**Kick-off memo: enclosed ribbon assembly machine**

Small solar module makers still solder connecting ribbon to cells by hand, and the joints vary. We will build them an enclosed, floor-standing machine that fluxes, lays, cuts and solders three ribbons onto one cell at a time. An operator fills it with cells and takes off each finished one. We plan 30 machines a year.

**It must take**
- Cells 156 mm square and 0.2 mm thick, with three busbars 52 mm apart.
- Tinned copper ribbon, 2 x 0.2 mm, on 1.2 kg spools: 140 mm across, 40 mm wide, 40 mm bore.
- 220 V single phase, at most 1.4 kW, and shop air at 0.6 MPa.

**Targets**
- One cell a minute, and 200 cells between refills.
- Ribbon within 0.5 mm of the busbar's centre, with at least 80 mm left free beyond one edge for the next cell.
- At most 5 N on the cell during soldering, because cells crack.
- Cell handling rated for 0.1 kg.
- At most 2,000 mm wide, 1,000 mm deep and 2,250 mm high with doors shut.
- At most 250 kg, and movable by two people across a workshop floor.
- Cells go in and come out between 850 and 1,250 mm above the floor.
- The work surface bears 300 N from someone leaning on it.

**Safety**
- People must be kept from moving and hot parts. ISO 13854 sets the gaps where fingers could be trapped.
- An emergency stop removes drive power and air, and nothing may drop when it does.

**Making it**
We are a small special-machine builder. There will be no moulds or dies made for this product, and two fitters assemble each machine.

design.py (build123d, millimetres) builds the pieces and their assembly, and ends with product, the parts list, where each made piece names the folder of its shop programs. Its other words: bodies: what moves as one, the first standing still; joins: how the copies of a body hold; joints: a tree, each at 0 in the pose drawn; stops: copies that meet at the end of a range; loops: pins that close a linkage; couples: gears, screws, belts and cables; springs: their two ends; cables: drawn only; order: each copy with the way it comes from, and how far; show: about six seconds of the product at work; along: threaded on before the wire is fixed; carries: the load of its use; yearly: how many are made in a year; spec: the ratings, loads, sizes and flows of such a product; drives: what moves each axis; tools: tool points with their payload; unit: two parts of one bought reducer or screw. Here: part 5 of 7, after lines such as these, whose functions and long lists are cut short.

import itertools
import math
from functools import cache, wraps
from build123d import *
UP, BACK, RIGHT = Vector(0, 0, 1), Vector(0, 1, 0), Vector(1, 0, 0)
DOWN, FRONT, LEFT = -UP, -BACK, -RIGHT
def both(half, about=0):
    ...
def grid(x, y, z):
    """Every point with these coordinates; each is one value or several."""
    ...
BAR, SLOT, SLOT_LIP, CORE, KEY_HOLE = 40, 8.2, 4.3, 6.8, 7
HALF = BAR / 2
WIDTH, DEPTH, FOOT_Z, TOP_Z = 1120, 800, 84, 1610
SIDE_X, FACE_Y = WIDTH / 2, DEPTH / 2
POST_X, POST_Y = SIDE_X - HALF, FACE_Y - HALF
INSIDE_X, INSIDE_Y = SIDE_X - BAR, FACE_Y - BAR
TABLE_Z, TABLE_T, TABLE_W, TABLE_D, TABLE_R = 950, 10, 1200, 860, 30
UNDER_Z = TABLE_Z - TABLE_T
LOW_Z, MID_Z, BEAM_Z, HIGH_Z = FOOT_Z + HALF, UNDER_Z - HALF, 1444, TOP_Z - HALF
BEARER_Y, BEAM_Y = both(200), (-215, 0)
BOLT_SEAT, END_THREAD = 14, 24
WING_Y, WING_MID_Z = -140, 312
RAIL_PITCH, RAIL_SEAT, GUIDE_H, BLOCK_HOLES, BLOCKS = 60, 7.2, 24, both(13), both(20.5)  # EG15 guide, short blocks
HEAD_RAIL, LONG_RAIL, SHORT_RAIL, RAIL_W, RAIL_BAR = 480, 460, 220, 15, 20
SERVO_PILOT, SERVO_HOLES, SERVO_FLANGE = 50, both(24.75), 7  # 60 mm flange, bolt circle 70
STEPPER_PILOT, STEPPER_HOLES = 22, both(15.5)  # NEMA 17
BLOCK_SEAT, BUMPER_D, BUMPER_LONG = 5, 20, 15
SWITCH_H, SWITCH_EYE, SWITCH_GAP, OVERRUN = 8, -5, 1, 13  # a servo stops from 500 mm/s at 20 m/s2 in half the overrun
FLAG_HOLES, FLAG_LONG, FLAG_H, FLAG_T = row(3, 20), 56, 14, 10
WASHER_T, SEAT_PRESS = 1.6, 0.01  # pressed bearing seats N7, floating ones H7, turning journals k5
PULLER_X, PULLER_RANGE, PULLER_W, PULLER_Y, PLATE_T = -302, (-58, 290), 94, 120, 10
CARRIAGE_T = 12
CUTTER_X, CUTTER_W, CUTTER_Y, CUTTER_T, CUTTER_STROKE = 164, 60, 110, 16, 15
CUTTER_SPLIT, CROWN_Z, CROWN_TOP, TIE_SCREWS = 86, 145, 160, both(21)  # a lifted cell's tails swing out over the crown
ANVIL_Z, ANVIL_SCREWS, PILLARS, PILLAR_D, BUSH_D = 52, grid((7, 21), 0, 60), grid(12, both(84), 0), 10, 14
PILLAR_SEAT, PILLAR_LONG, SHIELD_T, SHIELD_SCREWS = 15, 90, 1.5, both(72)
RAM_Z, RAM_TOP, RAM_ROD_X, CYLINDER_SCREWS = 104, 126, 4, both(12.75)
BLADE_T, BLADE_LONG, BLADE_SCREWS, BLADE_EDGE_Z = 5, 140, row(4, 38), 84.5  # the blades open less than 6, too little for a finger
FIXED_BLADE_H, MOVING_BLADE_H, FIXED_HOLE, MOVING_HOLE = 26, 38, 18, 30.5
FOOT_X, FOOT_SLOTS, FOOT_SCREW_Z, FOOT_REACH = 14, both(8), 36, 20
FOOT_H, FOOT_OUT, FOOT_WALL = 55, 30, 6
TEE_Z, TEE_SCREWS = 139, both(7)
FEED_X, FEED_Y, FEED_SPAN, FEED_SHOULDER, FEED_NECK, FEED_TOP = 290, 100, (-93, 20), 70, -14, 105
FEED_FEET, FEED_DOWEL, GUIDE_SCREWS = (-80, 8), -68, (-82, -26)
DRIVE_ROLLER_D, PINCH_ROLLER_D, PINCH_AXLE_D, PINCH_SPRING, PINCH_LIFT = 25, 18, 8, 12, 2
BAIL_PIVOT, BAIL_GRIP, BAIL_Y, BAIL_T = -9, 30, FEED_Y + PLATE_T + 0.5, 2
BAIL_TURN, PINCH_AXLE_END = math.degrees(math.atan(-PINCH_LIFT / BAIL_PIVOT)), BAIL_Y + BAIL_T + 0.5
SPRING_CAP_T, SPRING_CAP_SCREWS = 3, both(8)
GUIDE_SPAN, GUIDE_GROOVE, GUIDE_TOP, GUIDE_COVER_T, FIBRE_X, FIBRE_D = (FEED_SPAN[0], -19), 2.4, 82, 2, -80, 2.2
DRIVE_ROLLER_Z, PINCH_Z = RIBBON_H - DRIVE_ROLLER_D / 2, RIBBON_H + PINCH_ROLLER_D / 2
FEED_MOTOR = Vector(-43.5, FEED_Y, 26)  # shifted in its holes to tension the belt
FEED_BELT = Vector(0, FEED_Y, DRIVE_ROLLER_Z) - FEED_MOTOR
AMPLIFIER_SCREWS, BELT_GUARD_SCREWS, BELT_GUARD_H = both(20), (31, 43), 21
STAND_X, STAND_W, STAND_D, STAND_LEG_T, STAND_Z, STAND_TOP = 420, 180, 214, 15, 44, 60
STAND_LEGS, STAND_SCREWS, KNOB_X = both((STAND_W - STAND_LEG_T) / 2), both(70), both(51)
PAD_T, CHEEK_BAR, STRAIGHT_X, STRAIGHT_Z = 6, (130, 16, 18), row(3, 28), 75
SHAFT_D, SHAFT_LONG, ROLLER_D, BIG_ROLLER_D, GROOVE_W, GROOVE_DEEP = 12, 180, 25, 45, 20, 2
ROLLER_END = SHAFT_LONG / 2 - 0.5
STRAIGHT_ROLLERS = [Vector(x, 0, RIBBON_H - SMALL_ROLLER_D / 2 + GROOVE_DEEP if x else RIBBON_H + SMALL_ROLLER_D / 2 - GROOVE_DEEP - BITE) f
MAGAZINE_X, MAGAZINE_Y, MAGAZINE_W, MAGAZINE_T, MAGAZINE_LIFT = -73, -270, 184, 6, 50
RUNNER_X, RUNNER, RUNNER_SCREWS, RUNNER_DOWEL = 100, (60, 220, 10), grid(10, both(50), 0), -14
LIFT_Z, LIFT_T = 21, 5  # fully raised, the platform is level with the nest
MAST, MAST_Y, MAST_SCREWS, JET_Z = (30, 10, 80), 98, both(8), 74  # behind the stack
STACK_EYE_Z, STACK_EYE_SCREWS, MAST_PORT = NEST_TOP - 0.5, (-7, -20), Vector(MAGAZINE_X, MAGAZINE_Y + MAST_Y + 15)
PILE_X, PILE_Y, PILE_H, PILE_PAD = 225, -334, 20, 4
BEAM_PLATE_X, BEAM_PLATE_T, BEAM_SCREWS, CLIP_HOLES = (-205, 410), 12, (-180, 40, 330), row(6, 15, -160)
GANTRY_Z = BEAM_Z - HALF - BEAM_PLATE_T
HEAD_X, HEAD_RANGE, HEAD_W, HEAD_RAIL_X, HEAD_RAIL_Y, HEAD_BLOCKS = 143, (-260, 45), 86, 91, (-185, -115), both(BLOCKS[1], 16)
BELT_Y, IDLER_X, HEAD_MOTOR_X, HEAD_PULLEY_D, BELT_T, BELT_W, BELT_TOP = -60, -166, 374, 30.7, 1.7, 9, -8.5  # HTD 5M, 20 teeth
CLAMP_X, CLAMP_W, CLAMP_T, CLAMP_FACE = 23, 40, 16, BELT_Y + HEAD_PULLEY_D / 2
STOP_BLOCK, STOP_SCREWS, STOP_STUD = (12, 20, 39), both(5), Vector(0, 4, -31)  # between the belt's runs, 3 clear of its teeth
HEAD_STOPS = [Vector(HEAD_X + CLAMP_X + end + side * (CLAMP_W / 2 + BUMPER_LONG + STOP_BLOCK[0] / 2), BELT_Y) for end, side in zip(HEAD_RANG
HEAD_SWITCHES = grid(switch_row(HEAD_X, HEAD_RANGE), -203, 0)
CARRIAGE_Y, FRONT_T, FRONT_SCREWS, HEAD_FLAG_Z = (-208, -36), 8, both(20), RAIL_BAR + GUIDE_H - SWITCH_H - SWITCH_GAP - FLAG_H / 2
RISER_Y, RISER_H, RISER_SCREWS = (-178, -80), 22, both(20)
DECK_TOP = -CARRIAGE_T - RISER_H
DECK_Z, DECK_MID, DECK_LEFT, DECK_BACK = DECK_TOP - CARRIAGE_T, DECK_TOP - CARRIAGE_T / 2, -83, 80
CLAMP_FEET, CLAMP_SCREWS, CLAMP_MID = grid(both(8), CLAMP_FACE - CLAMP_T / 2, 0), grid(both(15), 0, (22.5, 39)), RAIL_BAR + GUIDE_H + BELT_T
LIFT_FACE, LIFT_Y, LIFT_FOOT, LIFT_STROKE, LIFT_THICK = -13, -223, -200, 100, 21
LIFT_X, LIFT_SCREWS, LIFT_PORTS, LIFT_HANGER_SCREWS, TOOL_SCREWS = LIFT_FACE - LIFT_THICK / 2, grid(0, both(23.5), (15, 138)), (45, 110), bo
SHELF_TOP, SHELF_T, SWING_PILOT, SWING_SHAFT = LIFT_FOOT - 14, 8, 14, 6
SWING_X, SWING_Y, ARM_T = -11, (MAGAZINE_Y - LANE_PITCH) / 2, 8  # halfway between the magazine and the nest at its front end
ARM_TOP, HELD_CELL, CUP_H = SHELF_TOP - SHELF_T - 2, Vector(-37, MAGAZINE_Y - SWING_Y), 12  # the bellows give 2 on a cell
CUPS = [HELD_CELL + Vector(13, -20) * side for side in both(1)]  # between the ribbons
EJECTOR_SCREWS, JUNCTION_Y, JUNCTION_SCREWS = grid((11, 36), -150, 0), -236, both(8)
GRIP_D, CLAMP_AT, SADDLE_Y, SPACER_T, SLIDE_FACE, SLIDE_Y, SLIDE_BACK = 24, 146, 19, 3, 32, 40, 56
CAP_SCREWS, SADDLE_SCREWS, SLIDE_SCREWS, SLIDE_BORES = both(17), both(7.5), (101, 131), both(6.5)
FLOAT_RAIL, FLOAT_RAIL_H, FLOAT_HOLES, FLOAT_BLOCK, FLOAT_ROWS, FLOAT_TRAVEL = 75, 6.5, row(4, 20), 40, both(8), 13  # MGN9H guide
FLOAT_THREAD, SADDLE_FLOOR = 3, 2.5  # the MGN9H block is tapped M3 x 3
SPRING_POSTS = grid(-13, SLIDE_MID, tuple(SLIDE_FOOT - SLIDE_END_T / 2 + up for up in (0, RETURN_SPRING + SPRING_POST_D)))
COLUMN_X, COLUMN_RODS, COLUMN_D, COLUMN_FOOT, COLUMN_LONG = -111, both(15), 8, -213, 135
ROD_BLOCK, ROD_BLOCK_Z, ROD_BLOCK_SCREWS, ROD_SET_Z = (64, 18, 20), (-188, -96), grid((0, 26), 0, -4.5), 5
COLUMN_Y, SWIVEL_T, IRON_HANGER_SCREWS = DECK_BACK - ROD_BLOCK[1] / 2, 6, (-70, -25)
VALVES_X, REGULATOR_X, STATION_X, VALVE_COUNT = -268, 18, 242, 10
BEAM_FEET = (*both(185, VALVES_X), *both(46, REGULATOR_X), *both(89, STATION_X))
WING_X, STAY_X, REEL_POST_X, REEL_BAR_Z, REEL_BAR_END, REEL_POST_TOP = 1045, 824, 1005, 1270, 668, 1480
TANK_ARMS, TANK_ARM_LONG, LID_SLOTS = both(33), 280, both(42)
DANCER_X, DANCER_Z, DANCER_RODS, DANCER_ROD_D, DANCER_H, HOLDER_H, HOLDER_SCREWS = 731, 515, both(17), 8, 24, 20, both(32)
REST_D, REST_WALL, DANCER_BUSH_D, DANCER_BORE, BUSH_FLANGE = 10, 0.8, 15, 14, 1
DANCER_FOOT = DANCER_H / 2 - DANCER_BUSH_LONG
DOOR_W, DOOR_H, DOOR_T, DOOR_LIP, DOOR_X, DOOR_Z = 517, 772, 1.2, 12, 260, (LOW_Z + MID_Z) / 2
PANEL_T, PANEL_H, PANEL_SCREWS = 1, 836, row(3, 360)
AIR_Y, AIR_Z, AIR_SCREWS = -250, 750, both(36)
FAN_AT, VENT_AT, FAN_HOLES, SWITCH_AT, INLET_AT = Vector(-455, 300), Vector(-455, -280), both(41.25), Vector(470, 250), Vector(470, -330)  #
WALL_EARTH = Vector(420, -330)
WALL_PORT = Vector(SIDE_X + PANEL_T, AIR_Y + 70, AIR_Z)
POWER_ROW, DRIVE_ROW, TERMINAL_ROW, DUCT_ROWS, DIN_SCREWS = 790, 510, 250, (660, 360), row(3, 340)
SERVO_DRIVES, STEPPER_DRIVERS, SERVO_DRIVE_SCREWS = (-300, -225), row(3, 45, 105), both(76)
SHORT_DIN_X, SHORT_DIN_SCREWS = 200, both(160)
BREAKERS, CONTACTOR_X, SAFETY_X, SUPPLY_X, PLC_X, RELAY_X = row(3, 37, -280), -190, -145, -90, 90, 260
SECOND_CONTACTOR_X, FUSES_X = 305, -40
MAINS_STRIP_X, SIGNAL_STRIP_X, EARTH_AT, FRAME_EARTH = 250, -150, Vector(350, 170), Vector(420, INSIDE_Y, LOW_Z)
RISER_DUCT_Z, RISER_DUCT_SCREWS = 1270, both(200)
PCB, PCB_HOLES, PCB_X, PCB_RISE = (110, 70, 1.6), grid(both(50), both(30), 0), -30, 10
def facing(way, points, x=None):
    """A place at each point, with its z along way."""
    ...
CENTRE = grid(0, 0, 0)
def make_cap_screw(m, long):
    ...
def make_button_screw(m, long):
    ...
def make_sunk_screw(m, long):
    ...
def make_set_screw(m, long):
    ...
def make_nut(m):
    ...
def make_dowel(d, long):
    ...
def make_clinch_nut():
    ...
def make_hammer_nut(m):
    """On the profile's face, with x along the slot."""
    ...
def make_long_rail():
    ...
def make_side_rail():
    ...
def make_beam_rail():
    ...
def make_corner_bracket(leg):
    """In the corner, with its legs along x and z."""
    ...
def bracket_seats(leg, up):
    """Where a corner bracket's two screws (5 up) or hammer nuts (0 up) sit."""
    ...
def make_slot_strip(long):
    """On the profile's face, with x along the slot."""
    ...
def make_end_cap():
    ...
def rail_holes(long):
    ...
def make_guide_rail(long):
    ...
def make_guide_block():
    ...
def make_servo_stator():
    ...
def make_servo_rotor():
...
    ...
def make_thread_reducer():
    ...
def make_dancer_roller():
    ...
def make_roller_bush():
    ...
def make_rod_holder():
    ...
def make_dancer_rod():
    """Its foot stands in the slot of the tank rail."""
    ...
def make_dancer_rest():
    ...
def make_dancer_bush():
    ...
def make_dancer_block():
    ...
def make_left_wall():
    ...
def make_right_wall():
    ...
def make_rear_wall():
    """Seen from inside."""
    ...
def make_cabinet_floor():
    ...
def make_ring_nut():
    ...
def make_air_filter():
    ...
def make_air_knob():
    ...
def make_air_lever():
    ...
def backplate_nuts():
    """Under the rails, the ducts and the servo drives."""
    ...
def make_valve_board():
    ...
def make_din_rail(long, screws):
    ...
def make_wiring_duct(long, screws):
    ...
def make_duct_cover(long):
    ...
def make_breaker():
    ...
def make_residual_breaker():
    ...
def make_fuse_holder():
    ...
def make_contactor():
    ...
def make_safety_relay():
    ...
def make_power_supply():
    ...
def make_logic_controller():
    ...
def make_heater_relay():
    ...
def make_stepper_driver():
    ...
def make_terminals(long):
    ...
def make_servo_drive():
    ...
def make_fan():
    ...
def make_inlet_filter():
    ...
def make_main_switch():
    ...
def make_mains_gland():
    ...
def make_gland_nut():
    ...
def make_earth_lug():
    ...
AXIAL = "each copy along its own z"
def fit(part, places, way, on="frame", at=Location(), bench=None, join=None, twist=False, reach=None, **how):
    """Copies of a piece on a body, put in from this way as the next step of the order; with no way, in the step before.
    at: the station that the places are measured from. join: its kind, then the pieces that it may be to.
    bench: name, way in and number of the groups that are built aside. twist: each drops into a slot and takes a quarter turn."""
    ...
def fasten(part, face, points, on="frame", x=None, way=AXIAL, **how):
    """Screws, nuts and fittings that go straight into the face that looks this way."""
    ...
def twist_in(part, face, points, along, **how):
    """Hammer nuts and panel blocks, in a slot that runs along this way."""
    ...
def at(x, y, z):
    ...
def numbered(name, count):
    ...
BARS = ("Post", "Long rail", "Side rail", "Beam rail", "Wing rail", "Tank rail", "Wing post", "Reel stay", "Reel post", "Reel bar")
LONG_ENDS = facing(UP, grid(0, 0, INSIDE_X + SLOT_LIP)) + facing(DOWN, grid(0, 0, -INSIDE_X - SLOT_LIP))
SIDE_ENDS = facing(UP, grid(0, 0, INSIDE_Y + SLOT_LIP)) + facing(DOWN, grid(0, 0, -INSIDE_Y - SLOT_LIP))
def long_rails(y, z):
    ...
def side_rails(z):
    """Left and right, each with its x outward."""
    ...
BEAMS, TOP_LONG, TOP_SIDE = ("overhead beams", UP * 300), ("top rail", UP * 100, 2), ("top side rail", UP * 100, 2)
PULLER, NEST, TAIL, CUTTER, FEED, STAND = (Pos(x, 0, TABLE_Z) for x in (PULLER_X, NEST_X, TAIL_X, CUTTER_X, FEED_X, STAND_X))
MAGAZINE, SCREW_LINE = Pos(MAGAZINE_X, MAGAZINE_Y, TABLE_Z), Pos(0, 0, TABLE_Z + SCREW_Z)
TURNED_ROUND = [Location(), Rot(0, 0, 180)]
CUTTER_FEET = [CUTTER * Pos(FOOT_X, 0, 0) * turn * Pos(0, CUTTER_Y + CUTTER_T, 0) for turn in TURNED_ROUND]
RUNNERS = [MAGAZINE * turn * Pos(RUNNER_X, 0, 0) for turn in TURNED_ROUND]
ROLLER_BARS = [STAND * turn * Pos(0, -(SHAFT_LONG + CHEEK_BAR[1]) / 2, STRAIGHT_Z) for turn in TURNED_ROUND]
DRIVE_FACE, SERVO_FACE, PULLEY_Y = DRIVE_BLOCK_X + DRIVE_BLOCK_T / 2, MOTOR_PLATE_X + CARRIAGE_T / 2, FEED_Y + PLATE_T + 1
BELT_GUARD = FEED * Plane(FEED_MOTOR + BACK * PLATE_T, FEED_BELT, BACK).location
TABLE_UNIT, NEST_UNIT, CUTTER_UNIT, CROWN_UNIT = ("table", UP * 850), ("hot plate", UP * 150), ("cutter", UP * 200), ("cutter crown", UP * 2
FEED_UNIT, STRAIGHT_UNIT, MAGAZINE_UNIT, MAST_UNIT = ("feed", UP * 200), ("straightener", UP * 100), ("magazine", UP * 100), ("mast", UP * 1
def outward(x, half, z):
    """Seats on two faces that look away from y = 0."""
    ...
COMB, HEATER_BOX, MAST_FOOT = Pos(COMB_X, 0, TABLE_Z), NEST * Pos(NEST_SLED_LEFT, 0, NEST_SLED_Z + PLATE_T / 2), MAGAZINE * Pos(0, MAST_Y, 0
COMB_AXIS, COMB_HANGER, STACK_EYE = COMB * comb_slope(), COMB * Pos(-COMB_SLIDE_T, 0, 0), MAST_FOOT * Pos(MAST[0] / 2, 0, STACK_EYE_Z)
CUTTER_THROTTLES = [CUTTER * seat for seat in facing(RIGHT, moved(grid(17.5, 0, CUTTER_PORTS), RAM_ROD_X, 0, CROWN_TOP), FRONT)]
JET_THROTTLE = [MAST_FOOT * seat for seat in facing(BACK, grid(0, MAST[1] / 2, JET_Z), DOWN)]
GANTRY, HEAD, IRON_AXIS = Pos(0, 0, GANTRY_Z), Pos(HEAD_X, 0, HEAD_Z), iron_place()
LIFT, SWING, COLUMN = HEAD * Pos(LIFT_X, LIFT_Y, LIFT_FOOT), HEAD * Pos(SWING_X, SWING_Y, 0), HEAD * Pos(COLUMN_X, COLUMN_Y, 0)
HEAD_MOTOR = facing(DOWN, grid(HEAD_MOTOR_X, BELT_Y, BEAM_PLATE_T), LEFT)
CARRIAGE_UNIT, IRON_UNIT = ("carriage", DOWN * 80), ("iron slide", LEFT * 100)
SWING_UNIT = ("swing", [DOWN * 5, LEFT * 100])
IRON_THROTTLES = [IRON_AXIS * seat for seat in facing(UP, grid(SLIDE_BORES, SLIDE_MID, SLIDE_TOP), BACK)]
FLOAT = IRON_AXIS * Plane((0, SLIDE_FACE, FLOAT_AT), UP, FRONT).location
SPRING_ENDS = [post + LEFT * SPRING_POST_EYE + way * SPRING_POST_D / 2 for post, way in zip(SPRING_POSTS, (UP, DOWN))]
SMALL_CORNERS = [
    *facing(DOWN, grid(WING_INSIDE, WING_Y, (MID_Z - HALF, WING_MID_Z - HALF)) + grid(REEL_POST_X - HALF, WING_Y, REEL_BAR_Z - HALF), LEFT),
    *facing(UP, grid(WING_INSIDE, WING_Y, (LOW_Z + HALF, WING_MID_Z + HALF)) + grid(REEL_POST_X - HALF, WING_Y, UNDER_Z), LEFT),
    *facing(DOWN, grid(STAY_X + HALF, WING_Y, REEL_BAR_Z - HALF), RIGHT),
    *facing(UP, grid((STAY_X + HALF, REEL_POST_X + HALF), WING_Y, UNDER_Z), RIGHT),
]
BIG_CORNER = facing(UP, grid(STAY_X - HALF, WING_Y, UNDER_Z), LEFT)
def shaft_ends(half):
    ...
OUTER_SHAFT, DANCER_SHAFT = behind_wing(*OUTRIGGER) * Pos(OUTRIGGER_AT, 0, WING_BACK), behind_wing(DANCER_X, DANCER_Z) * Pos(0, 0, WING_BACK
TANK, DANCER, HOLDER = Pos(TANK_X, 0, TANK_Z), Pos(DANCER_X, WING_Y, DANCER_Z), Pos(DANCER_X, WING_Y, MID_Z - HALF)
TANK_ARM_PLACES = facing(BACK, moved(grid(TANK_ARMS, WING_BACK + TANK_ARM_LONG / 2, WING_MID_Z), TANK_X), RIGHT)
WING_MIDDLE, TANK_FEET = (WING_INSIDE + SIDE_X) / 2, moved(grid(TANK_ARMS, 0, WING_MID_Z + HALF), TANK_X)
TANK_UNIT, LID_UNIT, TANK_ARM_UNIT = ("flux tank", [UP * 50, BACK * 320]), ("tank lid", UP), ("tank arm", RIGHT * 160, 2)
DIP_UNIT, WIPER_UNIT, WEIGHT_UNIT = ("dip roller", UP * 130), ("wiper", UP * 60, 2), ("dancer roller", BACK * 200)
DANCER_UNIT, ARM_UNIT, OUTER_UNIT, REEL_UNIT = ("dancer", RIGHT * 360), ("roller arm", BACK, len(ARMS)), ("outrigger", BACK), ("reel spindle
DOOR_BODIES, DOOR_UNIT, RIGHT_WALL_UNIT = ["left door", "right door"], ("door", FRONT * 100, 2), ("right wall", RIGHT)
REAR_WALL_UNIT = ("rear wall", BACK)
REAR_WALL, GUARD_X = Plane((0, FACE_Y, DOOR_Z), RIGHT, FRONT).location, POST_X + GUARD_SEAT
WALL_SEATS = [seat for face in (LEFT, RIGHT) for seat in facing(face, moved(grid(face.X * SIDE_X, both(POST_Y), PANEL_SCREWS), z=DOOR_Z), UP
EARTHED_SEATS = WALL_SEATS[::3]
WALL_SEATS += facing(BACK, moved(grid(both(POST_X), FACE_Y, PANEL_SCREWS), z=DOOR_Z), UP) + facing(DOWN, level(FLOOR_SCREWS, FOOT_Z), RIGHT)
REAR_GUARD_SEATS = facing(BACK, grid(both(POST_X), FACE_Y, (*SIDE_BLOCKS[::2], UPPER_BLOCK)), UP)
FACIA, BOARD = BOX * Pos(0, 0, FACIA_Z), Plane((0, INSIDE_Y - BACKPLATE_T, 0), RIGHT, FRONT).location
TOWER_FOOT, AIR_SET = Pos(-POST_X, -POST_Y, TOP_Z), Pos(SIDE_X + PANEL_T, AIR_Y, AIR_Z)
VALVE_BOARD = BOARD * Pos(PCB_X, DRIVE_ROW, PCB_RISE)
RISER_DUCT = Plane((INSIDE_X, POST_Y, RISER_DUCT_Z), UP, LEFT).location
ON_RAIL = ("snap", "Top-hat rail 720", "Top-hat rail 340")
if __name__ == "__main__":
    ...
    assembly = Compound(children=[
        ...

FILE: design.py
        *fasten(make_cap_screw(6, 16), UP, grid(0, FOOT_REACH, FOOT_WALL), at=CUTTER_FEET),  # Cap screw M6x16
        *fit(make_cutter_crown(), at(0, 0, CROWN_Z), UP, at=CUTTER, bench=CROWN_UNIT),  # Cutter crown
        *fit(make_cutter_cylinder(), at(RAM_ROD_X, 0, CROWN_TOP), UP, at=CUTTER, bench=CROWN_UNIT),  # Cutter cylinder
        *fit(make_cutter_piston(), at(RAM_ROD_X, 0, CROWN_TOP), None, "cutter", CUTTER, CROWN_UNIT),  # Cutter piston
        *fasten(make_cap_screw(4, 16), DOWN, moved(grid(CYLINDER_SCREWS, CYLINDER_SCREWS, CROWN_Z + 7), RAM_ROD_X), at=CUTTER, bench=CROWN_UNIT),  # Cap screw M4x16
        *fit(make_throttle(), CUTTER_THROTTLES[:1], AXIAL, bench=CROWN_UNIT),  # Throttle
        *fit(make_tee_throttle(), CUTTER_THROTTLES[1:], AXIAL, bench=CROWN_UNIT),  # Tee throttle
        *fit(make_cutter_ram(), at(0, 0, RAM_Z), DOWN, "cutter", CUTTER, CROWN_UNIT),  # Cutter ram
        *fasten(make_cap_screw(5, 20), DOWN, grid(RAM_ROD_X, 0, RAM_Z + 11), "cutter", at=CUTTER, bench=CROWN_UNIT),  # Cap screw M5x20
        *fit(make_ram_bush(), [Pos(p) for p in level(PILLARS, RAM_Z)], DOWN, "cutter", CUTTER, CROWN_UNIT, ("press", "Cutter ram")),  # Ram bush
        *fasten(make_moving_blade(), LEFT, grid(-BLADE_T, 0, BLADE_EDGE_Z), "cutter", x=FRONT, at=CUTTER, bench=CROWN_UNIT),  # Moving blade
        *fasten(make_button_screw(4, 12), LEFT, grid(-2 * BLADE_T, BLADE_SCREWS, BLADE_EDGE_Z + MOVING_HOLE), "cutter", at=CUTTER, bench=CROWN_UNIT),  # Button screw M4x12
        *fit(make_cutter_column(), at(0, both(CUTTER_Y + CUTTER_T / 2), CUTTER_SPLIT), RIGHT * 80, at=CUTTER),  # Cutter column
        *fit(make_cap_screw(6, 80), at(TIE_SCREWS, both(CUTTER_Y + CUTTER_T / 2), CROWN_TOP - 6), UP * 110, at=CUTTER),  # Cap screw M6x80
        *fasten(make_ram_shield(), RIGHT, grid(CUTTER_W / 2, 0, 0), x=BACK, at=CUTTER),  # Ram shield
        *fasten(make_blade_shield(), LEFT, grid(-CUTTER_W / 2, 0, 0), x=FRONT, way=UP * 100, at=CUTTER),  # Blade shield
        *fasten(make_button_screw(4, 8), RIGHT, grid(CUTTER_W / 2 + SHIELD_T, SHIELD_SCREWS, (CROWN_Z + CROWN_TOP) / 2), at=[CUTTER * turn for turn in TURNED_ROUND]),  # Button screw M4x8
        *fasten(make_check_valve(), FRONT, grid(0, -CUTTER_Y - CUTTER_T, TEE_Z), x=RIGHT, at=CUTTER),  # Check valve
        *fasten(make_cap_screw(3, 12), FRONT, grid(TEE_SCREWS, -CUTTER_Y - CUTTER_T - 5, TEE_Z - 9), at=CUTTER),  # Cap screw M3x12
        # Feed rollers
        *fit(make_drive_roller(), facing(BACK, grid(0, 0, DRIVE_ROLLER_Z), RIGHT), UP, "feed", FEED, FEED_UNIT),  # Drive roller
        *fasten(make_inner_ring(688), BACK, grid(0, FEED_Y, DRIVE_ROLLER_Z), "feed", at=FEED, bench=FEED_UNIT, join=("press", "Drive roller")),  # Inner ring 688
        *fit(make_outer_ring(688), facing(BACK, grid(0, FEED_Y, DRIVE_ROLLER_Z)), None, at=FEED, bench=FEED_UNIT),  # Outer ring 688
        *fit(make_rear_feed_plate(), at(0, FEED_Y, 0), BACK, at=FEED, bench=FEED_UNIT, join=("press", "Outer ring 688")),  # Rear feed plate
        *fit(make_feed_stator(), facing(BACK, [FEED_MOTOR], LEFT), FRONT, at=FEED, bench=FEED_UNIT),  # Feed stator
        *fit(make_feed_rotor(), facing(BACK, [FEED_MOTOR], LEFT), None, "feed motor", FEED, FEED_UNIT),  # Feed rotor
        *fasten(make_cap_screw(3, 10), BACK, moved(grid(STEPPER_HOLES, PLATE_T - 4, STEPPER_HOLES), *FEED_MOTOR), at=FEED, bench=FEED_UNIT),  # Cap screw M3x10
        *fasten(make_inner_ring(688), FRONT, grid(0, -FEED_Y, DRIVE_ROLLER_Z), "feed", at=FEED, bench=FEED_UNIT, join=("press", "Drive roller")),  # Inner ring 688
        *fit(make_outer_ring(688), facing(FRONT, grid(0, -FEED_Y, DRIVE_ROLLER_Z)), None, at=FEED, bench=FEED_UNIT),  # Outer ring 688
        *fit(make_front_feed_plate(), at(0, -FEED_Y, 0), FRONT, at=FEED, bench=FEED_UNIT),  # Front feed plate
        *fasten(make_feed_pulley(8), BACK, grid(0, PULLEY_Y, DRIVE_ROLLER_Z), "feed", x=RIGHT, at=FEED, bench=FEED_UNIT),  # Feed pulley 8
        *fasten(make_set_screw(3, 4), RIGHT, grid(7.5, PULLEY_Y + 3.5, DRIVE_ROLLER_Z), "feed", at=FEED, bench=FEED_UNIT),  # Set screw M3x4
        *fasten(make_feed_pulley(5), BACK, grid(FEED_MOTOR.X, PULLEY_Y, FEED_MOTOR.Z), "feed motor", x=LEFT, at=FEED, bench=FEED_UNIT),  # Feed pulley 5
        *fasten(make_set_screw(3, 6), LEFT, grid(FEED_MOTOR.X - 8, PULLEY_Y + 3.5, FEED_MOTOR.Z), "feed motor", at=FEED, bench=FEED_UNIT),  # Set screw M3x6
        *fit(make_feed_belt(), facing(BACK, grid(FEED_MOTOR.X, PULLEY_Y + 8.5, FEED_MOTOR.Z), FEED_BELT), BACK, at=FEED, bench=FEED_UNIT, in_place="wound"),  # Feed belt
        *fasten(make_belt_guard(), UP, CENTRE, x=RIGHT, at=BELT_GUARD, bench=FEED_UNIT),  # Belt guard
        *fasten(make_washer(), UP, grid(BELT_GUARD_SCREWS, 0, BELT_GUARD_H), at=BELT_GUARD, bench=FEED_UNIT),  # Washer M3
        *fasten(make_cap_screw(3, 30), UP, grid(BELT_GUARD_SCREWS, 0, BELT_GUARD_H + 0.5), at=BELT_GUARD, bench=FEED_UNIT),  # Cap screw M3x30
        *fit(make_pinch_roller(), facing(BACK, grid(0, 0.5 - FEED_Y, PINCH_Z)), UP, "pinch roller", FEED, FEED_UNIT),  # Pinch roller
        *fit(make_nip_bail(), at(0, 0, PINCH_Z), UP, "nip bail", FEED, FEED_UNIT),  # Nip bail
        *fit(make_dowel(4, 12), outward(BAIL_PIVOT, PINCH_AXLE_END + 0.5 - 12, PINCH_Z), AXIAL, at=FEED, bench=FEED_UNIT, join=("press", "Front feed plate", "Rear feed plate")),  # Dowel 4x12
        *fit(make_pinch_axle(), facing(BACK, grid(0, 0, PINCH_Z)), FRONT * 240, "pinch", FEED, FEED_UNIT),  # Pinch axle
        *fit(make_button_screw(5, 8), outward(0, PINCH_AXLE_END, PINCH_Z), AXIAL, "pinch", FEED, FEED_UNIT),  # Button screw M5x8
        *fit(make_pinch_spring(), at(0, both(FEED_Y + PLATE_T / 2), PINCH_Z + PINCH_AXLE_D / 2), UP, at=FEED, bench=FEED_UNIT),  # Pinch spring
        *fit(make_spring_cap(), at(0, both(FEED_Y + PLATE_T / 2), FEED_TOP), UP, at=FEED, bench=FEED_UNIT),  # Spring cap
        *fasten(make_button_screw(3, 8), UP, grid(SPRING_CAP_SCREWS, both(FEED_Y + PLATE_T / 2), FEED_TOP + SPRING_CAP_T), at=FEED, bench=FEED_UNIT),  # Button screw M3x8
        *fasten(make_fibre_amplifier(), FRONT, grid(FEED_MOTOR.X, -FEED_Y - PLATE_T, FEED_MOTOR.Z), x=RIGHT, at=FEED, bench=FEED_UNIT),  # Fibre amplifier
        *fasten(make_cap_screw(3, 12), FRONT, moved(grid(AMPLIFIER_SCREWS, -FEED_Y - PLATE_T - 6, FEED_MOTOR.Z), FEED_MOTOR.X), at=FEED, bench=FEED_UNIT),  # Cap screw M3x12
        *fasten(make_cap_screw(5, 20), DOWN, grid(FEED_FEET, both(FEED_Y + PLATE_T / 2), -TABLE_T), at=FEED),  # Cap screw M5x20
        *fit(make_ribbon_guide(), at(0, 0, FEED_SHOULDER), [UP * 50, RIGHT * 30, UP * 60], at=FEED),  # Ribbon guide
        *fit(make_guide_cover(), at(0, 0, GUIDE_TOP), UP, at=FEED),  # Guide cover
        *fasten(make_button_screw(4, 20), UP, grid(GUIDE_SCREWS, both(FEED_Y + PLATE_T / 2), GUIDE_TOP + GUIDE_COVER_T), at=FEED),  # Button screw M4x20
        # Straightener
        *fit(make_stand_leg(), at(STAND_LEGS, 0, 0), UP, at=STAND),  # Stand leg
        *fit(make_stand_plate(), at(0, 0, STAND_Z), UP, at=STAND),  # Stand plate
        *fit(make_cap_screw(6, 60), at(STAND_LEGS, STAND_SCREWS, STAND_TOP - 9.5), UP * 80, at=STAND),  # Cap screw M6x60
        *fit(make_height_pad(), at(0, 0, STAND_TOP - STRAIGHT_Z), UP, at=ROLLER_BARS),  # Height pad
        *fit(make_roller_bar(), ROLLER_BARS[:1], UP, bench=STRAIGHT_UNIT),  # Roller bar
        *fit(make_roller_shaft(), facing(BACK, STRAIGHT_ROLLERS), BACK, at=STAND, bench=STRAIGHT_UNIT),  # Roller shaft
        *fit(make_straightening_roller(), facing(BACK, STRAIGHT_ROLLERS), BACK * 200, numbered("straightening roller", 3), STAND, STRAIGHT_UNIT),  # Straightening roller
        *fit(make_roller_bar(), ROLLER_BARS[1:], BACK, bench=STRAIGHT_UNIT),  # Roller bar
        *fasten(make_button_screw(6, 30), FRONT, moved(STRAIGHT_ROLLERS, 0, -CHEEK_BAR[1] / 2, -STRAIGHT_Z), at=ROLLER_BARS, bench=STRAIGHT_UNIT),  # Button screw M6x30
        *fasten(make_knob(35), UP, grid(KNOB_X, 0, CHEEK_BAR[2] / 2), at=ROLLER_BARS),  # Knob M6x35
        # Magazine and spare cells
        *fit(make_lifter_motor(), facing(UP, grid(0, 0, -TABLE_T), RIGHT), DOWN, at=MAGAZINE),  # Lifter motor
        *fit(make_lifter_rod(), at(0, 0, -TABLE_T), None, "magazine", MAGAZINE),  # Lifter rod
        *fasten(make_sunk_screw(3, 14), UP, grid(STEPPER_HOLES, STEPPER_HOLES, 0), at=MAGAZINE),  # Sunk screw M3x14
        *fit(make_magazine_runner(), RUNNERS, UP),  # Magazine runner
        *fasten(make_cap_screw(6, 16), UP, level(RUNNER_SCREWS, RUNNER[2] - 3.5), at=RUNNERS),  # Cap screw M6x16
        *fit(make_dowel(6, 16), at(RUNNER_DOWEL, 20, 0), UP, at=RUNNERS, join=("press", "Magazine runner")),  # Dowel 6x16
        *fit(make_magazine_base(), at(0, 0, RUNNER[2]), UP, at=MAGAZINE, bench=MAGAZINE_UNIT),  # Magazine base
        *fit(make_magazine_fence(), fence_places(), UP, at=MAGAZINE * Pos(0, 0, RUNNER[2] + MAGAZINE_T), bench=MAGAZINE_UNIT),  # Magazine fence
        *fasten(make_sunk_screw(4, 14), DOWN, level(fence_screws(), RUNNER[2]), at=MAGAZINE, bench=MAGAZINE_UNIT),  # Sunk screw M4x14
        *fasten(make_cap_screw(5, 14), UP, grid(RUNNER_DOWEL, -20, RUNNER[2] + MAGAZINE_T), at=RUNNERS),  # Cap screw M5x14
        *fit(make_magazine_mast(), [MAST_FOOT], UP, bench=MAST_UNIT),  # Magazine mast
        *fasten(make_limit_switch(), FRONT, grid(0, -MAST[1] / 2, LIFT_Z + LIFT_T / 2), x=RIGHT, at=MAST_FOOT, bench=MAST_UNIT),  # Limit switch
        *fasten(make_sunk_screw(3, 14), FRONT, grid(0, -MAST[1] / 2 - SWITCH_H, LIFT_Z + LIFT_T / 2), at=MAST_FOOT, bench=MAST_UNIT),  # Sunk screw M3x14
        *fit(make_stack_sensor(), [STACK_EYE], RIGHT, bench=MAST_UNIT),  # Stack sensor
        *fasten(make_cap_screw(3, 16), RIGHT, grid(8, 0, STACK_EYE_SCREWS), at=STACK_EYE, bench=MAST_UNIT),  # Cap screw M3x16
        *fit(make_throttle(), JET_THROTTLE, AXIAL, bench=MAST_UNIT),  # Throttle
        *fasten(make_cap_screw(5, 20), DOWN, grid(MAST_SCREWS, 0, -TABLE_T), at=MAST_FOOT),  # Cap screw M5x20
        *fit(make_magazine_platform(), at(0, 0, LIFT_Z), UP * 100, "magazine", MAGAZINE),  # Magazine platform
        *fasten(make_sunk_screw(5, 14), UP, grid(0, 0, LIFT_Z + LIFT_T), "magazine", at=MAGAZINE),  # Sunk screw M5x14
        *fit(make_cells(50), at(0, 0, LIFT_Z + LIFT_T), UP * 100, "magazine", MAGAZINE, join=("rests", "Magazine platform")),  # Cells 50
        *fit(make_pile_pad(), at(PILE_X, PILE_Y, TABLE_Z), UP, join=("rests", "Table")),  # Pile pad
        *fit(make_cells(PILE_H), at(PILE_X, PILE_Y, TABLE_Z + PILE_PAD), UP, join=("rests", "Pile pad")),  # Cells 20
        # Beams and top rails
        *fit(make_long_rail(), long_rails(BEAM_Y, BEAM_Z), UP, bench=BEAMS),  # Long rail
        *fit(make_beam_rail(), side_rails(BEAM_Z), UP, bench=BEAMS),  # Beam rail
        *fit(make_cap_screw(8, 45), facing(RIGHT, grid(HALF - BOLT_SEAT, 0, BEAM_Y)), AXIAL, at=side_rails(BEAM_Z), bench=BEAMS),  # Cap screw M8x45
        *fit(make_button_screw(8, 20), SIDE_ENDS, AXIAL, at=side_rails(BEAM_Z), bench=BEAMS),  # Button screw M8x20
        *fit(make_long_rail(), long_rails(both(POST_Y), HIGH_Z), UP, bench=TOP_LONG),  # Long rail
        *fit(make_button_screw(8, 20), LONG_ENDS, AXIAL, at=long_rails(both(POST_Y), HIGH_Z), bench=TOP_LONG),  # Button screw M8x20
        *fit(make_side_rail(), side_rails(HIGH_Z), UP, bench=TOP_SIDE),  # Side rail
        *fit(make_button_screw(8, 20), SIDE_ENDS, AXIAL, at=side_rails(HIGH_Z), bench=TOP_SIDE),  # Button screw M8x20
        *fit(make_end_cap(), at(both(POST_X), both(POST_Y), TOP_Z)[1:], UP, join=("press", "Post")),  # End cap
        *fasten(make_slot_strip(1038), FRONT, grid(0, -FACE_Y, (LOW_Z, MID_Z, HIGH_Z)) + grid(0, BEAM_Y[0] - HALF, BEAM_Z), x=RIGHT, join=("snap", *BARS)),  # Slot strip 1038
        # Gantry
        *twist_in(make_hammer_nut(6), DOWN, grid(BEAM_SCREWS, BEAM_Y, BEAM_Z - HALF), RIGHT),  # Hammer nut M6
        *fit(make_beam_plate(), [GANTRY], DOWN),  # Beam plate
        *fasten(make_button_screw(6, 22), DOWN, grid(BEAM_SCREWS, BEAM_Y, GANTRY_Z)),  # Button screw M6x22
        *fasten(make_long_rail_bar(), DOWN, grid(HEAD_RAIL_X, HEAD_RAIL_Y, GANTRY_Z), x=RIGHT),  # Long rail bar
        *fasten(make_guide_rail(HEAD_RAIL), DOWN, grid(HEAD_RAIL_X, HEAD_RAIL_Y, GANTRY_Z - RAIL_BAR), x=RIGHT),  # Guide rail 480
        *fasten(make_cap_screw(4, 35), DOWN, moved(grid(rail_holes(HEAD_RAIL), HEAD_RAIL_Y, GANTRY_Z - RAIL_BAR - RAIL_SEAT), HEAD_RAIL_X)),  # Cap screw M4x35
        *fasten(make_limit_switch(), DOWN, HEAD_SWITCHES, x=RIGHT, at=GANTRY),  # Limit switch
        *fasten(make_sunk_screw(3, 14), DOWN, moved(HEAD_SWITCHES, z=-SWITCH_H), at=GANTRY),  # Sunk screw M3x14
        *fasten(make_guide_block(), DOWN, grid(HEAD_BLOCKS, HEAD_RAIL_Y, GUIDE_H), "head", RIGHT, RIGHT * 250, at=HEAD),  # Guide block
        *fit(make_stop_block(), [Pos(stop) for stop in HEAD_STOPS], DOWN, at=GANTRY),  # Stop block
        *fasten(make_cap_screw(5, 20), UP, grid(0, STOP_SCREWS, BEAM_PLATE_T), at=[GANTRY * Pos(stop) for stop in HEAD_STOPS]),  # Cap screw M5x20
        *fit(make_end_stop(), [facing(way, [stop + STOP_STUD + way * STOP_BLOCK[0] / 2])[0] for stop, way in zip(HEAD_STOPS, (RIGHT, LEFT))], AXIAL, at=GANTRY),  # End stop
        *fit(make_servo_stator(), HEAD_MOTOR, UP * 200, at=GANTRY),  # Servo stator
        *fit(make_servo_rotor(), HEAD_MOTOR, None, "head motor", GANTRY),  # Servo rotor
        *fasten(make_cap_screw(5, 16), UP, moved(grid(SERVO_HOLES, SERVO_HOLES, BEAM_PLATE_T + SERVO_FLANGE), HEAD_MOTOR_X, BELT_Y), at=GANTRY),  # Cap screw M5x16
        *fasten(make_head_pulley(), DOWN, grid(HEAD_MOTOR_X, BELT_Y, GANTRY_Z), "head motor", x=LEFT),  # Head pulley
        *fasten(make_set_screw(4, 6), LEFT, grid(HEAD_MOTOR_X - 12, BELT_Y, GANTRY_Z - 3.5), "head motor"),  # Set screw M4x6
        *fasten(make_idler_hub(), DOWN, grid(IDLER_X, BELT_Y, GANTRY_Z)),  # Idler hub
        *fit(make_idler_wheel(), facing(DOWN, grid(IDLER_X, BELT_Y, GANTRY_Z)), None, "head idler"),  # Idler wheel
        *fasten(make_cap_screw(6, 45), DOWN, grid(IDLER_X, BELT_Y, GANTRY_Z - 21)),  # Cap screw M6x45
        *fasten(make_large_washer(), UP, grid(IDLER_X, BELT_Y, GANTRY_Z + BEAM_PLATE_T)),  # Large washer
        *fasten(make_nut(6), UP, grid(IDLER_X, BELT_Y, GANTRY_Z + BEAM_PLATE_T + WASHER_T)),  # Nut M6
        *fit(make_head_belt(), at(IDLER_X, BELT_Y, GANTRY_Z + BELT_TOP - BELT_W), DOWN, in_place="wound"),  # Head belt
        # Head
        *fit(make_head_carriage(), [HEAD], DOWN, "head", bench=CARRIAGE_UNIT),  # Head carriage
        *fit(make_belt_post(), at(CLAMP_X, CLAMP_FACE, 0), UP, "head", HEAD, CARRIAGE_UNIT),  # Belt post
        *fasten(make_cap_screw(5, 16), DOWN, moved(CLAMP_FEET, CLAMP_X, 0, 5.5 - CARRIAGE_T), "head", at=HEAD, bench=CARRIAGE_UNIT),  # Cap screw M5x16
        *fasten(make_head_front(), FRONT, grid(0, CARRIAGE_Y[0], 0), "head", x=RIGHT, at=HEAD, bench=CARRIAGE_UNIT),  # Head front
        *fasten(make_sunk_screw(4, 16), FRONT, grid(FRONT_SCREWS, CARRIAGE_Y[0] - FRONT_T, -CARRIAGE_T / 2), "head", at=HEAD, bench=CARRIAGE_UNIT),  # Sunk screw M4x16
        *fasten(make_cap_screw(4, 10), DOWN, head_block_screws(-BLOCK_SEAT), "head", at=HEAD),  # Cap screw M4x10
        *fasten(make_switch_flag(), BACK, grid(0, CARRIAGE_Y[0], HEAD_FLAG_Z), "head", RIGHT, [LEFT * 100, FRONT * 40], at=HEAD),  # Switch flag
        *fasten(make_cap_screw(4, 12), FRONT, grid(FLAG_HOLES, CARRIAGE_Y[0] - FRONT_T + 3, HEAD_FLAG_Z), "head", at=HEAD),  # Cap screw M4x12
        *fit(make_belt_clamp(), at(CLAMP_X, CLAMP_FACE + BELT_T, 0), BACK, "head", HEAD),  # Belt clamp
        *fasten(make_cap_screw(3, 16), BACK, moved(CLAMP_SCREWS, CLAMP_X, CLAMP_FACE + BELT_T + 5), "head", at=HEAD),  # Cap screw M3x16
        *fit(make_head_riser(), at(0, RISER_Y, DECK_TOP), DOWN, "head", HEAD),  # Head riser
        *fit(make_head_deck(), at(0, 0, DECK_MID), DOWN, "head", HEAD),  # Head deck
        *fasten(make_cap_screw(6, 40), DOWN, grid(RISER_SCREWS, RISER_Y, DECK_Z + 5), "head", at=HEAD),  # Cap screw M6x40
        *fit(make_tube_junction(), at(DECK_LEFT, JUNCTION_Y, DECK_MID), LEFT, "head", HEAD),  # Tube junction
        *fasten(make_cap_screw(4, 20), LEFT, moved(grid(DECK_LEFT - 12, JUNCTION_SCREWS, DECK_MID), y=JUNCTION_Y), "head", at=HEAD),  # Cap screw M4x20
        *fit(make_ejector(), at(0, EJECTOR_SCREWS[0].Y, DECK_Z), DOWN, "head", HEAD),  # Ejector
        *fasten(make_cap_screw(4, 20), DOWN, level(EJECTOR_SCREWS, DECK_Z - 12), "head", at=HEAD),  # Cap screw M4x20

        # Cell picker
        *fit(make_lift_hanger(), at(LIFT_THICK / 2, 0, 0), FRONT * 80, "head", LIFT),  # Lift hanger
        *fasten(make_cap_screw(5, 20), RIGHT, grid(LIFT_FACE + PLATE_T, LIFT_HANGER_SCREWS, DECK_MID), "head", at=HEAD),  # Cap screw M5x20
        *fit(make_lift_cylinder(), [LIFT], FRONT * 80, "head"),  # Lift cylinder
        *fit(make_lift_rods(), [LIFT], None, "lift"),  # Lift rods
        *fasten(make_button_screw(4, 30), LEFT, moved(LIFT_SCREWS, -LIFT_THICK / 2), "head", at=LIFT),  # Button screw M4x30
        *fasten(make_throttle(), LEFT, grid(-LIFT_THICK / 2, 0, LIFT_PORTS), "head", x=BACK, at=LIFT),  # Throttle
        *fit(make_swing_shelf(), at(0, 0, SHELF_TOP), UP, "lift", SWING, SWING_UNIT),  # Swing shelf
        *fit(make_swing_case(), at(0, 0, SHELF_TOP), UP, "lift", SWING, SWING_UNIT),  # Swing case
        *fit(make_swing_vane(), at(0, 0, SHELF_TOP), None, "swing", SWING, SWING_UNIT),  # Swing vane
        *fasten(make_sunk_screw(4, 14), DOWN, swing_screws(SHELF_TOP - SHELF_T), "lift", at=SWING, bench=SWING_UNIT),  # Sunk screw M4x14
        *fasten(make_throttle(), RIGHT, grid(22, both(6), SHELF_TOP + 18), "lift", x=UP, at=SWING, bench=SWING_UNIT),  # Throttle
        *fasten(make_sunk_screw(4, 14), DOWN, grid(0, TOOL_SCREWS, SHELF_TOP - SHELF_T - LIFT_FOOT), "lift", at=LIFT),  # Sunk screw M4x14
        *fit(make_picker_arm(), at(0, 0, ARM_TOP), DOWN * 30, "swing", SWING),  # Picker arm
        *fit(make_set_screw(4, 8), facing(BACK, grid(0, 10.5, ARM_TOP - ARM_T / 2)), BACK * 20, "swing", SWING),  # Set screw M4x8
        *fasten(make_suction_cup(), DOWN, level(CUPS, ARM_TOP - ARM_T), "swing", at=SWING),  # Suction cup
        *fasten(make_tube_fitting(), UP, level(CUPS, ARM_TOP), "swing", at=SWING),  # Tube fitting
        # Soldering iron
        *fit(make_iron_hanger(), at(COLUMN_X, DECK_BACK, ROD_BLOCK_Z[1]), BACK, "head", HEAD),  # Iron hanger
        *fasten(make_cap_screw(5, 20), BACK, grid(IRON_HANGER_SCREWS, DECK_BACK + PLATE_T, DECK_MID), "head", at=HEAD),  # Cap screw M5x20
        *fit(make_rod_block(), at(0, 0, ROD_BLOCK_Z[1]), FRONT, "head", COLUMN),  # Rod block
        *fasten(make_cap_screw(5, 20), BACK, moved(ROD_BLOCK_SCREWS, COLUMN_X, DECK_BACK + PLATE_T, ROD_BLOCK_Z[1]), "head", at=HEAD),  # Cap screw M5x20
        *fit(make_column_rod(), at(COLUMN_RODS, 0, COLUMN_FOOT), DOWN, "head", COLUMN),  # Column rod
        *fit(make_rod_block(), at(0, 0, ROD_BLOCK_Z[0]), DOWN, "head", COLUMN),  # Rod block
        *fasten(make_set_screw(4, 12), LEFT, grid(COLUMN_RODS[0] - COLUMN_D / 2 - 12, 0, ROD_BLOCK_Z), "head", at=[COLUMN * Pos(0, 0, ROD_SET_Z) * turn for turn in TURNED_ROUND]),  # Set screw M4x12
        *fit(make_swivel_plate(), [Pos(swivel_pivot())], FRONT, "head", bench=IRON_UNIT),  # Swivel plate
        *fit(make_iron_slide(), [IRON_AXIS], FRONT, "head", bench=IRON_UNIT),  # Iron slide
        *fit(make_iron_slide_table(), [IRON_AXIS], None, "iron", bench=IRON_UNIT),  # Iron slide table
        *fasten(make_button_screw(4, 12), BACK, grid(0, SLIDE_BACK + SWIVEL_T, SLIDE_SCREWS), "head", at=IRON_AXIS, bench=IRON_UNIT),  # Button screw M4x12
        *fit(make_throttle(), IRON_THROTTLES, AXIAL, "head", bench=IRON_UNIT),  # Throttle
        *fasten(make_spring_post(), LEFT, SPRING_POSTS, ["iron", "head"], BACK, at=IRON_AXIS, bench=IRON_UNIT),  # Spring post
        *fit(make_return_spring(), [Pos(SPRING_ENDS[0])], -Plane(IRON_AXIS).x_dir, "head", IRON_AXIS, IRON_UNIT),  # Return spring
        *fit(make_float_rail(), [FLOAT], FRONT, "iron", bench=IRON_UNIT),  # Float rail
        *fasten(make_cap_screw(3, 8), UP, grid(FLOAT_HOLES[1:3], 0, FLOAT_RAIL_H - 3.5), "iron", at=FLOAT, bench=IRON_UNIT),  # Cap screw M3x8
        *fit(make_float_block(), at(-FLOAT_TRAVEL / 2, 0, 0), Plane(IRON_AXIS).z_dir * 100, "iron float", FLOAT, IRON_UNIT),  # Float block
        *fasten(make_washer(), UP, grid(FLOAT_HOLES[::3], 0, FLOAT_RAIL_H), "iron", at=FLOAT, bench=IRON_UNIT),  # Washer M3
        *fasten(make_cap_screw(3, 12), UP, grid(FLOAT_HOLES[::3], 0, FLOAT_RAIL_H + 0.5), "iron", at=FLOAT, bench=IRON_UNIT),  # Cap screw M3x12
        *fasten(make_cap_screw(5, 16), FRONT, moved(ROD_BLOCK_SCREWS, COLUMN_X, SLIDE_BACK, ROD_BLOCK_Z[0]), "head", at=HEAD),  # Cap screw M5x16
        *fasten(make_iron_spacer(), FRONT, grid(0, SADDLE_Y + SPACER_T, CLAMP_AT), "iron float", x=RIGHT, at=IRON_AXIS),  # Iron spacer
        *fit(make_iron_saddle(), at(0, 0, CLAMP_AT), FRONT, "iron float", IRON_AXIS),  # Iron saddle
        *fasten(make_cap_screw(3, 8), FRONT, grid(SADDLE_SCREWS, SADDLE_Y - SADDLE_FLOOR, CLAMP_AT), "iron float", at=IRON_AXIS),  # Cap screw M3x8
        *fit(make_iron_handle(), [IRON_AXIS], FRONT, "iron float", join=("clamp", "Iron saddle")),  # Iron handle
        *fit(make_iron_tip(), [IRON_AXIS], None, "iron float"),  # Iron tip
        *fit(make_iron_cap(), at(0, 0, CLAMP_AT), FRONT, "iron float", IRON_AXIS, join=("clamp", "Iron handle")),  # Iron cap
        *fasten(make_cap_screw(4, 25), FRONT, grid(CAP_SCREWS, -16, CLAMP_AT), "iron float", at=IRON_AXIS),  # Cap screw M4x25
        # Valves, regulator and soldering station
        *twist_in(make_hammer_nut(6), UP, grid(BEAM_FEET, BEAM_Y[0], BEAM_Z + HALF), RIGHT),  # Hammer nut M6
        *fit(make_valve_bank(), at(VALVES_X, BEAM_Y[0], BEAM_Z + HALF), UP * 200),  # Valve bank
        *fit(make_iron_regulator(), at(REGULATOR_X, BEAM_Y[0], BEAM_Z + HALF), UP * 200),  # Iron regulator
        *fit(make_soldering_station(), at(STATION_X, BEAM_Y[0], BEAM_Z + HALF), UP * 200),  # Soldering station
        *fasten(make_cap_screw(6, 14), UP, grid(BEAM_FEET, BEAM_Y[0], BEAM_Z + HALF + 4)),  # Cap screw M6x14
        # Switchgear
        *fit(make_din_rail(720, DIN_SCREWS), at(0, (POWER_ROW, TERMINAL_ROW), 0), FRONT, at=BOARD),  # Top-hat rail 720
        *fit(make_din_rail(340, SHORT_DIN_SCREWS), at(SHORT_DIN_X, DRIVE_ROW, 0), FRONT, at=BOARD),  # Top-hat rail 340
        *fit(make_wiring_duct(720, DIN_SCREWS), at(0, DUCT_ROWS, 0), FRONT, at=BOARD),  # Wiring duct 720
        *fit(make_servo_drive(), at(SERVO_DRIVES, DRIVE_ROW, 0), FRONT, at=BOARD),  # Servo drive
        *fit(make_earth_lug(), [BOARD * Pos(EARTH_AT) * Rot(0, 0, 180)], FRONT),  # Earth lug
        *fasten(make_toothed_washer(), UP, level([EARTH_AT], 1), at=BOARD),  # Toothed washer
        *fasten(make_button_screw(5, 8), UP, [seat for seats, z in zip((*backplate_nuts(), [EARTH_AT]), (1, 1.5, 4, 1.6)) for seat in level(seats, z)], at=BOARD, reach=160),  # Button screw M5x8
        *fit(make_valve_board(), [VALVE_BOARD], FRONT),  # Valve board
        *fasten(make_button_screw(3, 6), UP, level(PCB_HOLES, PCB[2]), at=VALVE_BOARD),  # Button screw M3x6
        *fit(make_breaker(), at(BREAKERS[:2], POWER_ROW, 0), FRONT, at=BOARD, join=ON_RAIL),  # Breaker
        *fit(make_residual_breaker(), at(BREAKERS[2], POWER_ROW, 0), FRONT, at=BOARD, join=ON_RAIL),  # Residual breaker
        *fit(make_fuse_holder(), at(FUSES_X, POWER_ROW, 0), FRONT, at=BOARD, join=ON_RAIL),  # Fuse holder
        *fit(make_contactor(), at((CONTACTOR_X, SECOND_CONTACTOR_X), POWER_ROW, 0), FRONT, at=BOARD, join=ON_RAIL),  # Contactor
        *fit(make_safety_relay(), at(SAFETY_X, POWER_ROW, 0), FRONT, at=BOARD, join=ON_RAIL),  # Safety relay
        *fit(make_power_supply(), at(SUPPLY_X, POWER_ROW, 0), FRONT, at=BOARD, join=ON_RAIL),  # Power supply
        *fit(make_logic_controller(), at(PLC_X, POWER_ROW, 0), FRONT, at=BOARD, join=ON_RAIL),  # Logic controller
        *fit(make_heater_relay(), at(RELAY_X, POWER_ROW, 0), FRONT, at=BOARD, join=ON_RAIL),  # Heater relay
        *fit(make_stepper_driver(), at(STEPPER_DRIVERS, DRIVE_ROW, 0), FRONT, at=BOARD, join=ON_RAIL),  # Stepper driver
        *fit(make_terminals(96), at(MAINS_STRIP_X, TERMINAL_ROW, 0), FRONT, at=BOARD, join=ON_RAIL),  # Terminals 96
        *fit(make_terminals(264), at(SIGNAL_STRIP_X, TERMINAL_ROW, 0), FRONT, at=BOARD, join=ON_RAIL),  # Terminals 264
        *fit(make_duct_cover(720), at(0, DUCT_ROWS, 0), FRONT, at=BOARD, join=("clamp", "Wiring duct 720")),  # Duct cover 720
        *twist_in(make_hammer_nut(5), UP, grid(RISER_DUCT_SCREWS, 0, 0), RIGHT, at=RISER_DUCT),  # Hammer nut M5
        *fit(make_wiring_duct(540, RISER_DUCT_SCREWS), [RISER_DUCT], LEFT),  # Wiring duct 540
        *fasten(make_button_screw(5, 10), UP, grid(RISER_DUCT_SCREWS, 0, 1.5), at=RISER_DUCT),  # Button screw M5x10
        *fit(make_duct_cover(540), [RISER_DUCT], LEFT, join=("clamp", "Wiring duct 540")),  # Duct cover 540
        # Cabinet walls
        *fit(make_hammer_nut(5), WALL_SEATS + REAR_GUARD_SEATS, AXIAL, twist=True),  # Hammer nut M5
        *fit(make_left_wall(), facing(LEFT, grid(-SIDE_X, 0, DOOR_Z), FRONT), LEFT),  # Left wall
        *fit(make_right_wall(), facing(RIGHT, grid(SIDE_X, 0, DOOR_Z), BACK), RIGHT, bench=RIGHT_WALL_UNIT),  # Right wall
        *fasten(make_clinch_nut(), LEFT, moved(grid(SIDE_X, AIR_SCREWS, AIR_Z), y=AIR_Y), bench=RIGHT_WALL_UNIT, join=("press", "Right wall")),  # Clinch nut M5
        *fit(make_rear_wall(), [REAR_WALL], BACK, bench=REAR_WALL_UNIT),  # Rear wall
        *fasten(make_button_screw(5, 10), DOWN, level([WALL_EARTH], -PANEL_T), at=REAR_WALL, bench=REAR_WALL_UNIT),  # Button screw M5x10
        *fasten(make_toothed_washer(), UP, [WALL_EARTH], at=REAR_WALL, bench=REAR_WALL_UNIT),  # Toothed washer
        *fasten(make_earth_lug(), UP, level([WALL_EARTH], 0.6), x=LEFT, at=REAR_WALL, bench=REAR_WALL_UNIT),  # Earth lug
        *fasten(make_nut(5), UP, level([WALL_EARTH], 1.6), at=REAR_WALL, bench=REAR_WALL_UNIT),  # Nut M5
        *fit(make_cabinet_floor(), at(0, 0, FOOT_Z - PANEL_T), DOWN * 100),  # Cabinet floor
        # The side walls are earthed to the frame through their screws
        *fasten(make_toothed_washer(), UP, grid(0, 0, PANEL_T), at=EARTHED_SEATS),  # Toothed washer
        *fasten(make_button_screw(5, 10), UP, grid(0, 0, PANEL_T + 0.6), at=EARTHED_SEATS),  # Button screw M5x10
        *fasten(make_button_screw(5, 10), UP, grid(0, 0, PANEL_T), at=[seat for seat in WALL_SEATS if seat not in EARTHED_SEATS]),  # Button screw M5x10
        # Fan, mains inlet and air supply
        *fit(make_fan(), [Pos(FAN_AT)], [FRONT * 60, DOWN * 200, FRONT * 800], at=REAR_WALL),  # Fan
        *fit(make_inlet_filter(), [Pos(VENT_AT)], FRONT, at=REAR_WALL),  # Inlet filter
        *fasten(make_button_screw(4, 10), DOWN, grid(FAN_HOLES, FAN_HOLES, -PANEL_T), at=[REAR_WALL * Pos(FAN_AT), REAR_WALL * Pos(VENT_AT)]),  # Button screw M4x10
        *fasten(make_main_switch(), DOWN, level([SWITCH_AT], -PANEL_T), x=RIGHT, at=REAR_WALL),  # Main switch
        *fasten(make_ring_nut(), UP, [SWITCH_AT], at=REAR_WALL),  # Ring nut
        *fasten(make_mains_gland(), DOWN, level([INLET_AT], -PANEL_T), at=REAR_WALL),  # Mains gland
        *fasten(make_gland_nut(), UP, [INLET_AT], at=REAR_WALL),  # Gland nut
        *fasten(make_grommet(32, 1), RIGHT, [WALL_PORT], join=("snap", "Right wall")),  # Grommet 32x1
        *fit(make_air_filter(), [AIR_SET], RIGHT),  # Air filter
        *fit(make_air_knob(), at(55, 0, 22), None, at=AIR_SET),  # Air knob
        *fit(make_air_lever(), at(102, 0, 10), None, at=AIR_SET),  # Air lever
        *fasten(make_button_screw(5, 8), RIGHT, grid(3, AIR_SCREWS, 0), at=AIR_SET, reach=20),  # Button screw M5x8
        # Side frame
        *fit(make_wing_rail(), facing(RIGHT, grid(WING_MIDDLE, WING_Y, (LOW_Z, MID_Z)), UP), RIGHT),  # Wing rail
        *fit(make_tank_rail(), facing(RIGHT, grid(WING_MIDDLE, WING_Y, WING_MID_Z), UP), RIGHT),  # Tank rail
        *fasten(make_cap_screw(8, 45), LEFT, grid(INSIDE_X + BOLT_SEAT, WING_Y, (LOW_Z, WING_MID_Z)), way=[LEFT * 80, UP * 100, FRONT * 500]),  # Cap screw M8x45
        *fasten(make_cap_screw(8, 45), LEFT, grid(INSIDE_X + BOLT_SEAT, WING_Y, MID_Z), way=[LEFT * 80, DOWN * 100, FRONT * 500]),  # Cap screw M8x45
        *twist_in(make_hammer_nut(6), DOWN, grid(HOLDER_SCREWS, 0, 0), RIGHT, at=HOLDER),  # Hammer nut M6
        *fit(make_rod_holder(), [HOLDER], UP, bench=DANCER_UNIT),  # Rod holder
        *fit(make_dancer_rod(), at(DANCER_RODS, 0, 0), DOWN, at=HOLDER, bench=DANCER_UNIT),  # Dancer rod
        *fasten(make_set_screw(4, 6), FRONT, grid(DANCER_RODS, -10, -14), at=HOLDER, bench=DANCER_UNIT),  # Set screw M4x6
        *fit(make_dancer_block(), [DANCER], DOWN * 240, "dancer", bench=DANCER_UNIT),  # Dancer block
        *fit(make_dancer_bush(), at(DANCER_RODS, 0, DANCER_FOOT), DOWN * 240, "dancer", DANCER, DANCER_UNIT, ("glue", "Dancer block")),  # Dancer bush
        *fit(make_dancer_rest(), at(DANCER_RODS, 0, WING_MID_Z + HALF - DANCER_Z), DOWN * 200, at=DANCER, bench=DANCER_UNIT),  # Dancer rest
        *fit(make_roller_shaft(), [DANCER_SHAFT], BACK, "dancer", bench=DANCER_UNIT),  # Roller shaft
        *fasten(make_cap_screw(6, 35), UP, grid(0, 0, SHAFT_LONG / 2 + 23), "dancer", at=DANCER_SHAFT, bench=DANCER_UNIT, reach=90),  # Cap screw M6x35
        *fasten(make_cap_screw(6, 20), DOWN, grid(HOLDER_SCREWS, 0, -10), at=HOLDER),  # Cap screw M6x20
        *fit(make_dancer_roller(), [DANCER_SHAFT], UP, "dancer roller", bench=WEIGHT_UNIT),  # Dancer roller
        *fit(make_roller_bush(), shaft_ends(ROLLER_END - BUSH_FLANGE), AXIAL, "dancer roller", DANCER_SHAFT, WEIGHT_UNIT, ("press", "Dancer roller")),  # Roller bush
        *fasten(make_large_washer(), DOWN, grid(0, 0, -SHAFT_LONG / 2), "dancer", at=DANCER_SHAFT),  # Large washer
        *fasten(make_button_screw(6, 12), DOWN, grid(0, 0, -SHAFT_LONG / 2 - WASHER_T), "dancer", at=DANCER_SHAFT),  # Button screw M6x12
        *fit(make_tank_arm(), TANK_ARM_PLACES, UP, bench=TANK_ARM_UNIT),  # Tank arm
        *fasten(make_button_screw(8, 20), DOWN, grid(0, 0, -TANK_ARM_LONG / 2 - SLOT_LIP), at=TANK_ARM_PLACES, bench=TANK_ARM_UNIT),  # Button screw M8x20
        *fit(make_wing_post(), at(WING_X, WING_Y, (UNDER_Z + FOOT_Z) / 2), RIGHT),  # Wing post
        *fasten(make_thread_reducer(), UP, grid(WING_X, WING_Y, UNDER_Z)),  # Thread reducer
        *fit(make_reel_stay(), at(STAY_X, WING_Y, (UNDER_Z + REEL_BAR_Z - HALF) / 2), UP),  # Reel stay
        *fit(make_reel_post(), at(REEL_POST_X, WING_Y, (UNDER_Z + REEL_POST_TOP) / 2), UP),  # Reel post
        *fit(make_reel_bar(), facing(RIGHT, grid((REEL_BAR_END + REEL_POST_X - HALF) / 2, WING_Y, REEL_BAR_Z), UP), UP),  # Reel bar
        *fasten(make_end_cap(), LEFT, grid(REEL_BAR_END, WING_Y, REEL_BAR_Z), x=UP, join=("press", "Reel bar")),  # End cap
        *fit(make_hammer_nut(6), [corner * seat for corner in SMALL_CORNERS for seat in bracket_seats(38, 0)[corner is SMALL_CORNERS[-1] :]], AXIAL, twist=True),  # Hammer nut M6
        *fit(make_hammer_nut(6), bracket_seats(78, 0), AXIAL, at=BIG_CORNER, twist=True),  # Hammer nut M6
        *fit(make_corner_bracket(38), SMALL_CORNERS, FRONT),  # Corner bracket 38
        *fit(make_corner_bracket(78), BIG_CORNER, FRONT),  # Corner bracket 78
        *fit(make_cap_screw(6, 16), bracket_seats(38, 5), AXIAL, at=SMALL_CORNERS),  # Cap screw M6x16
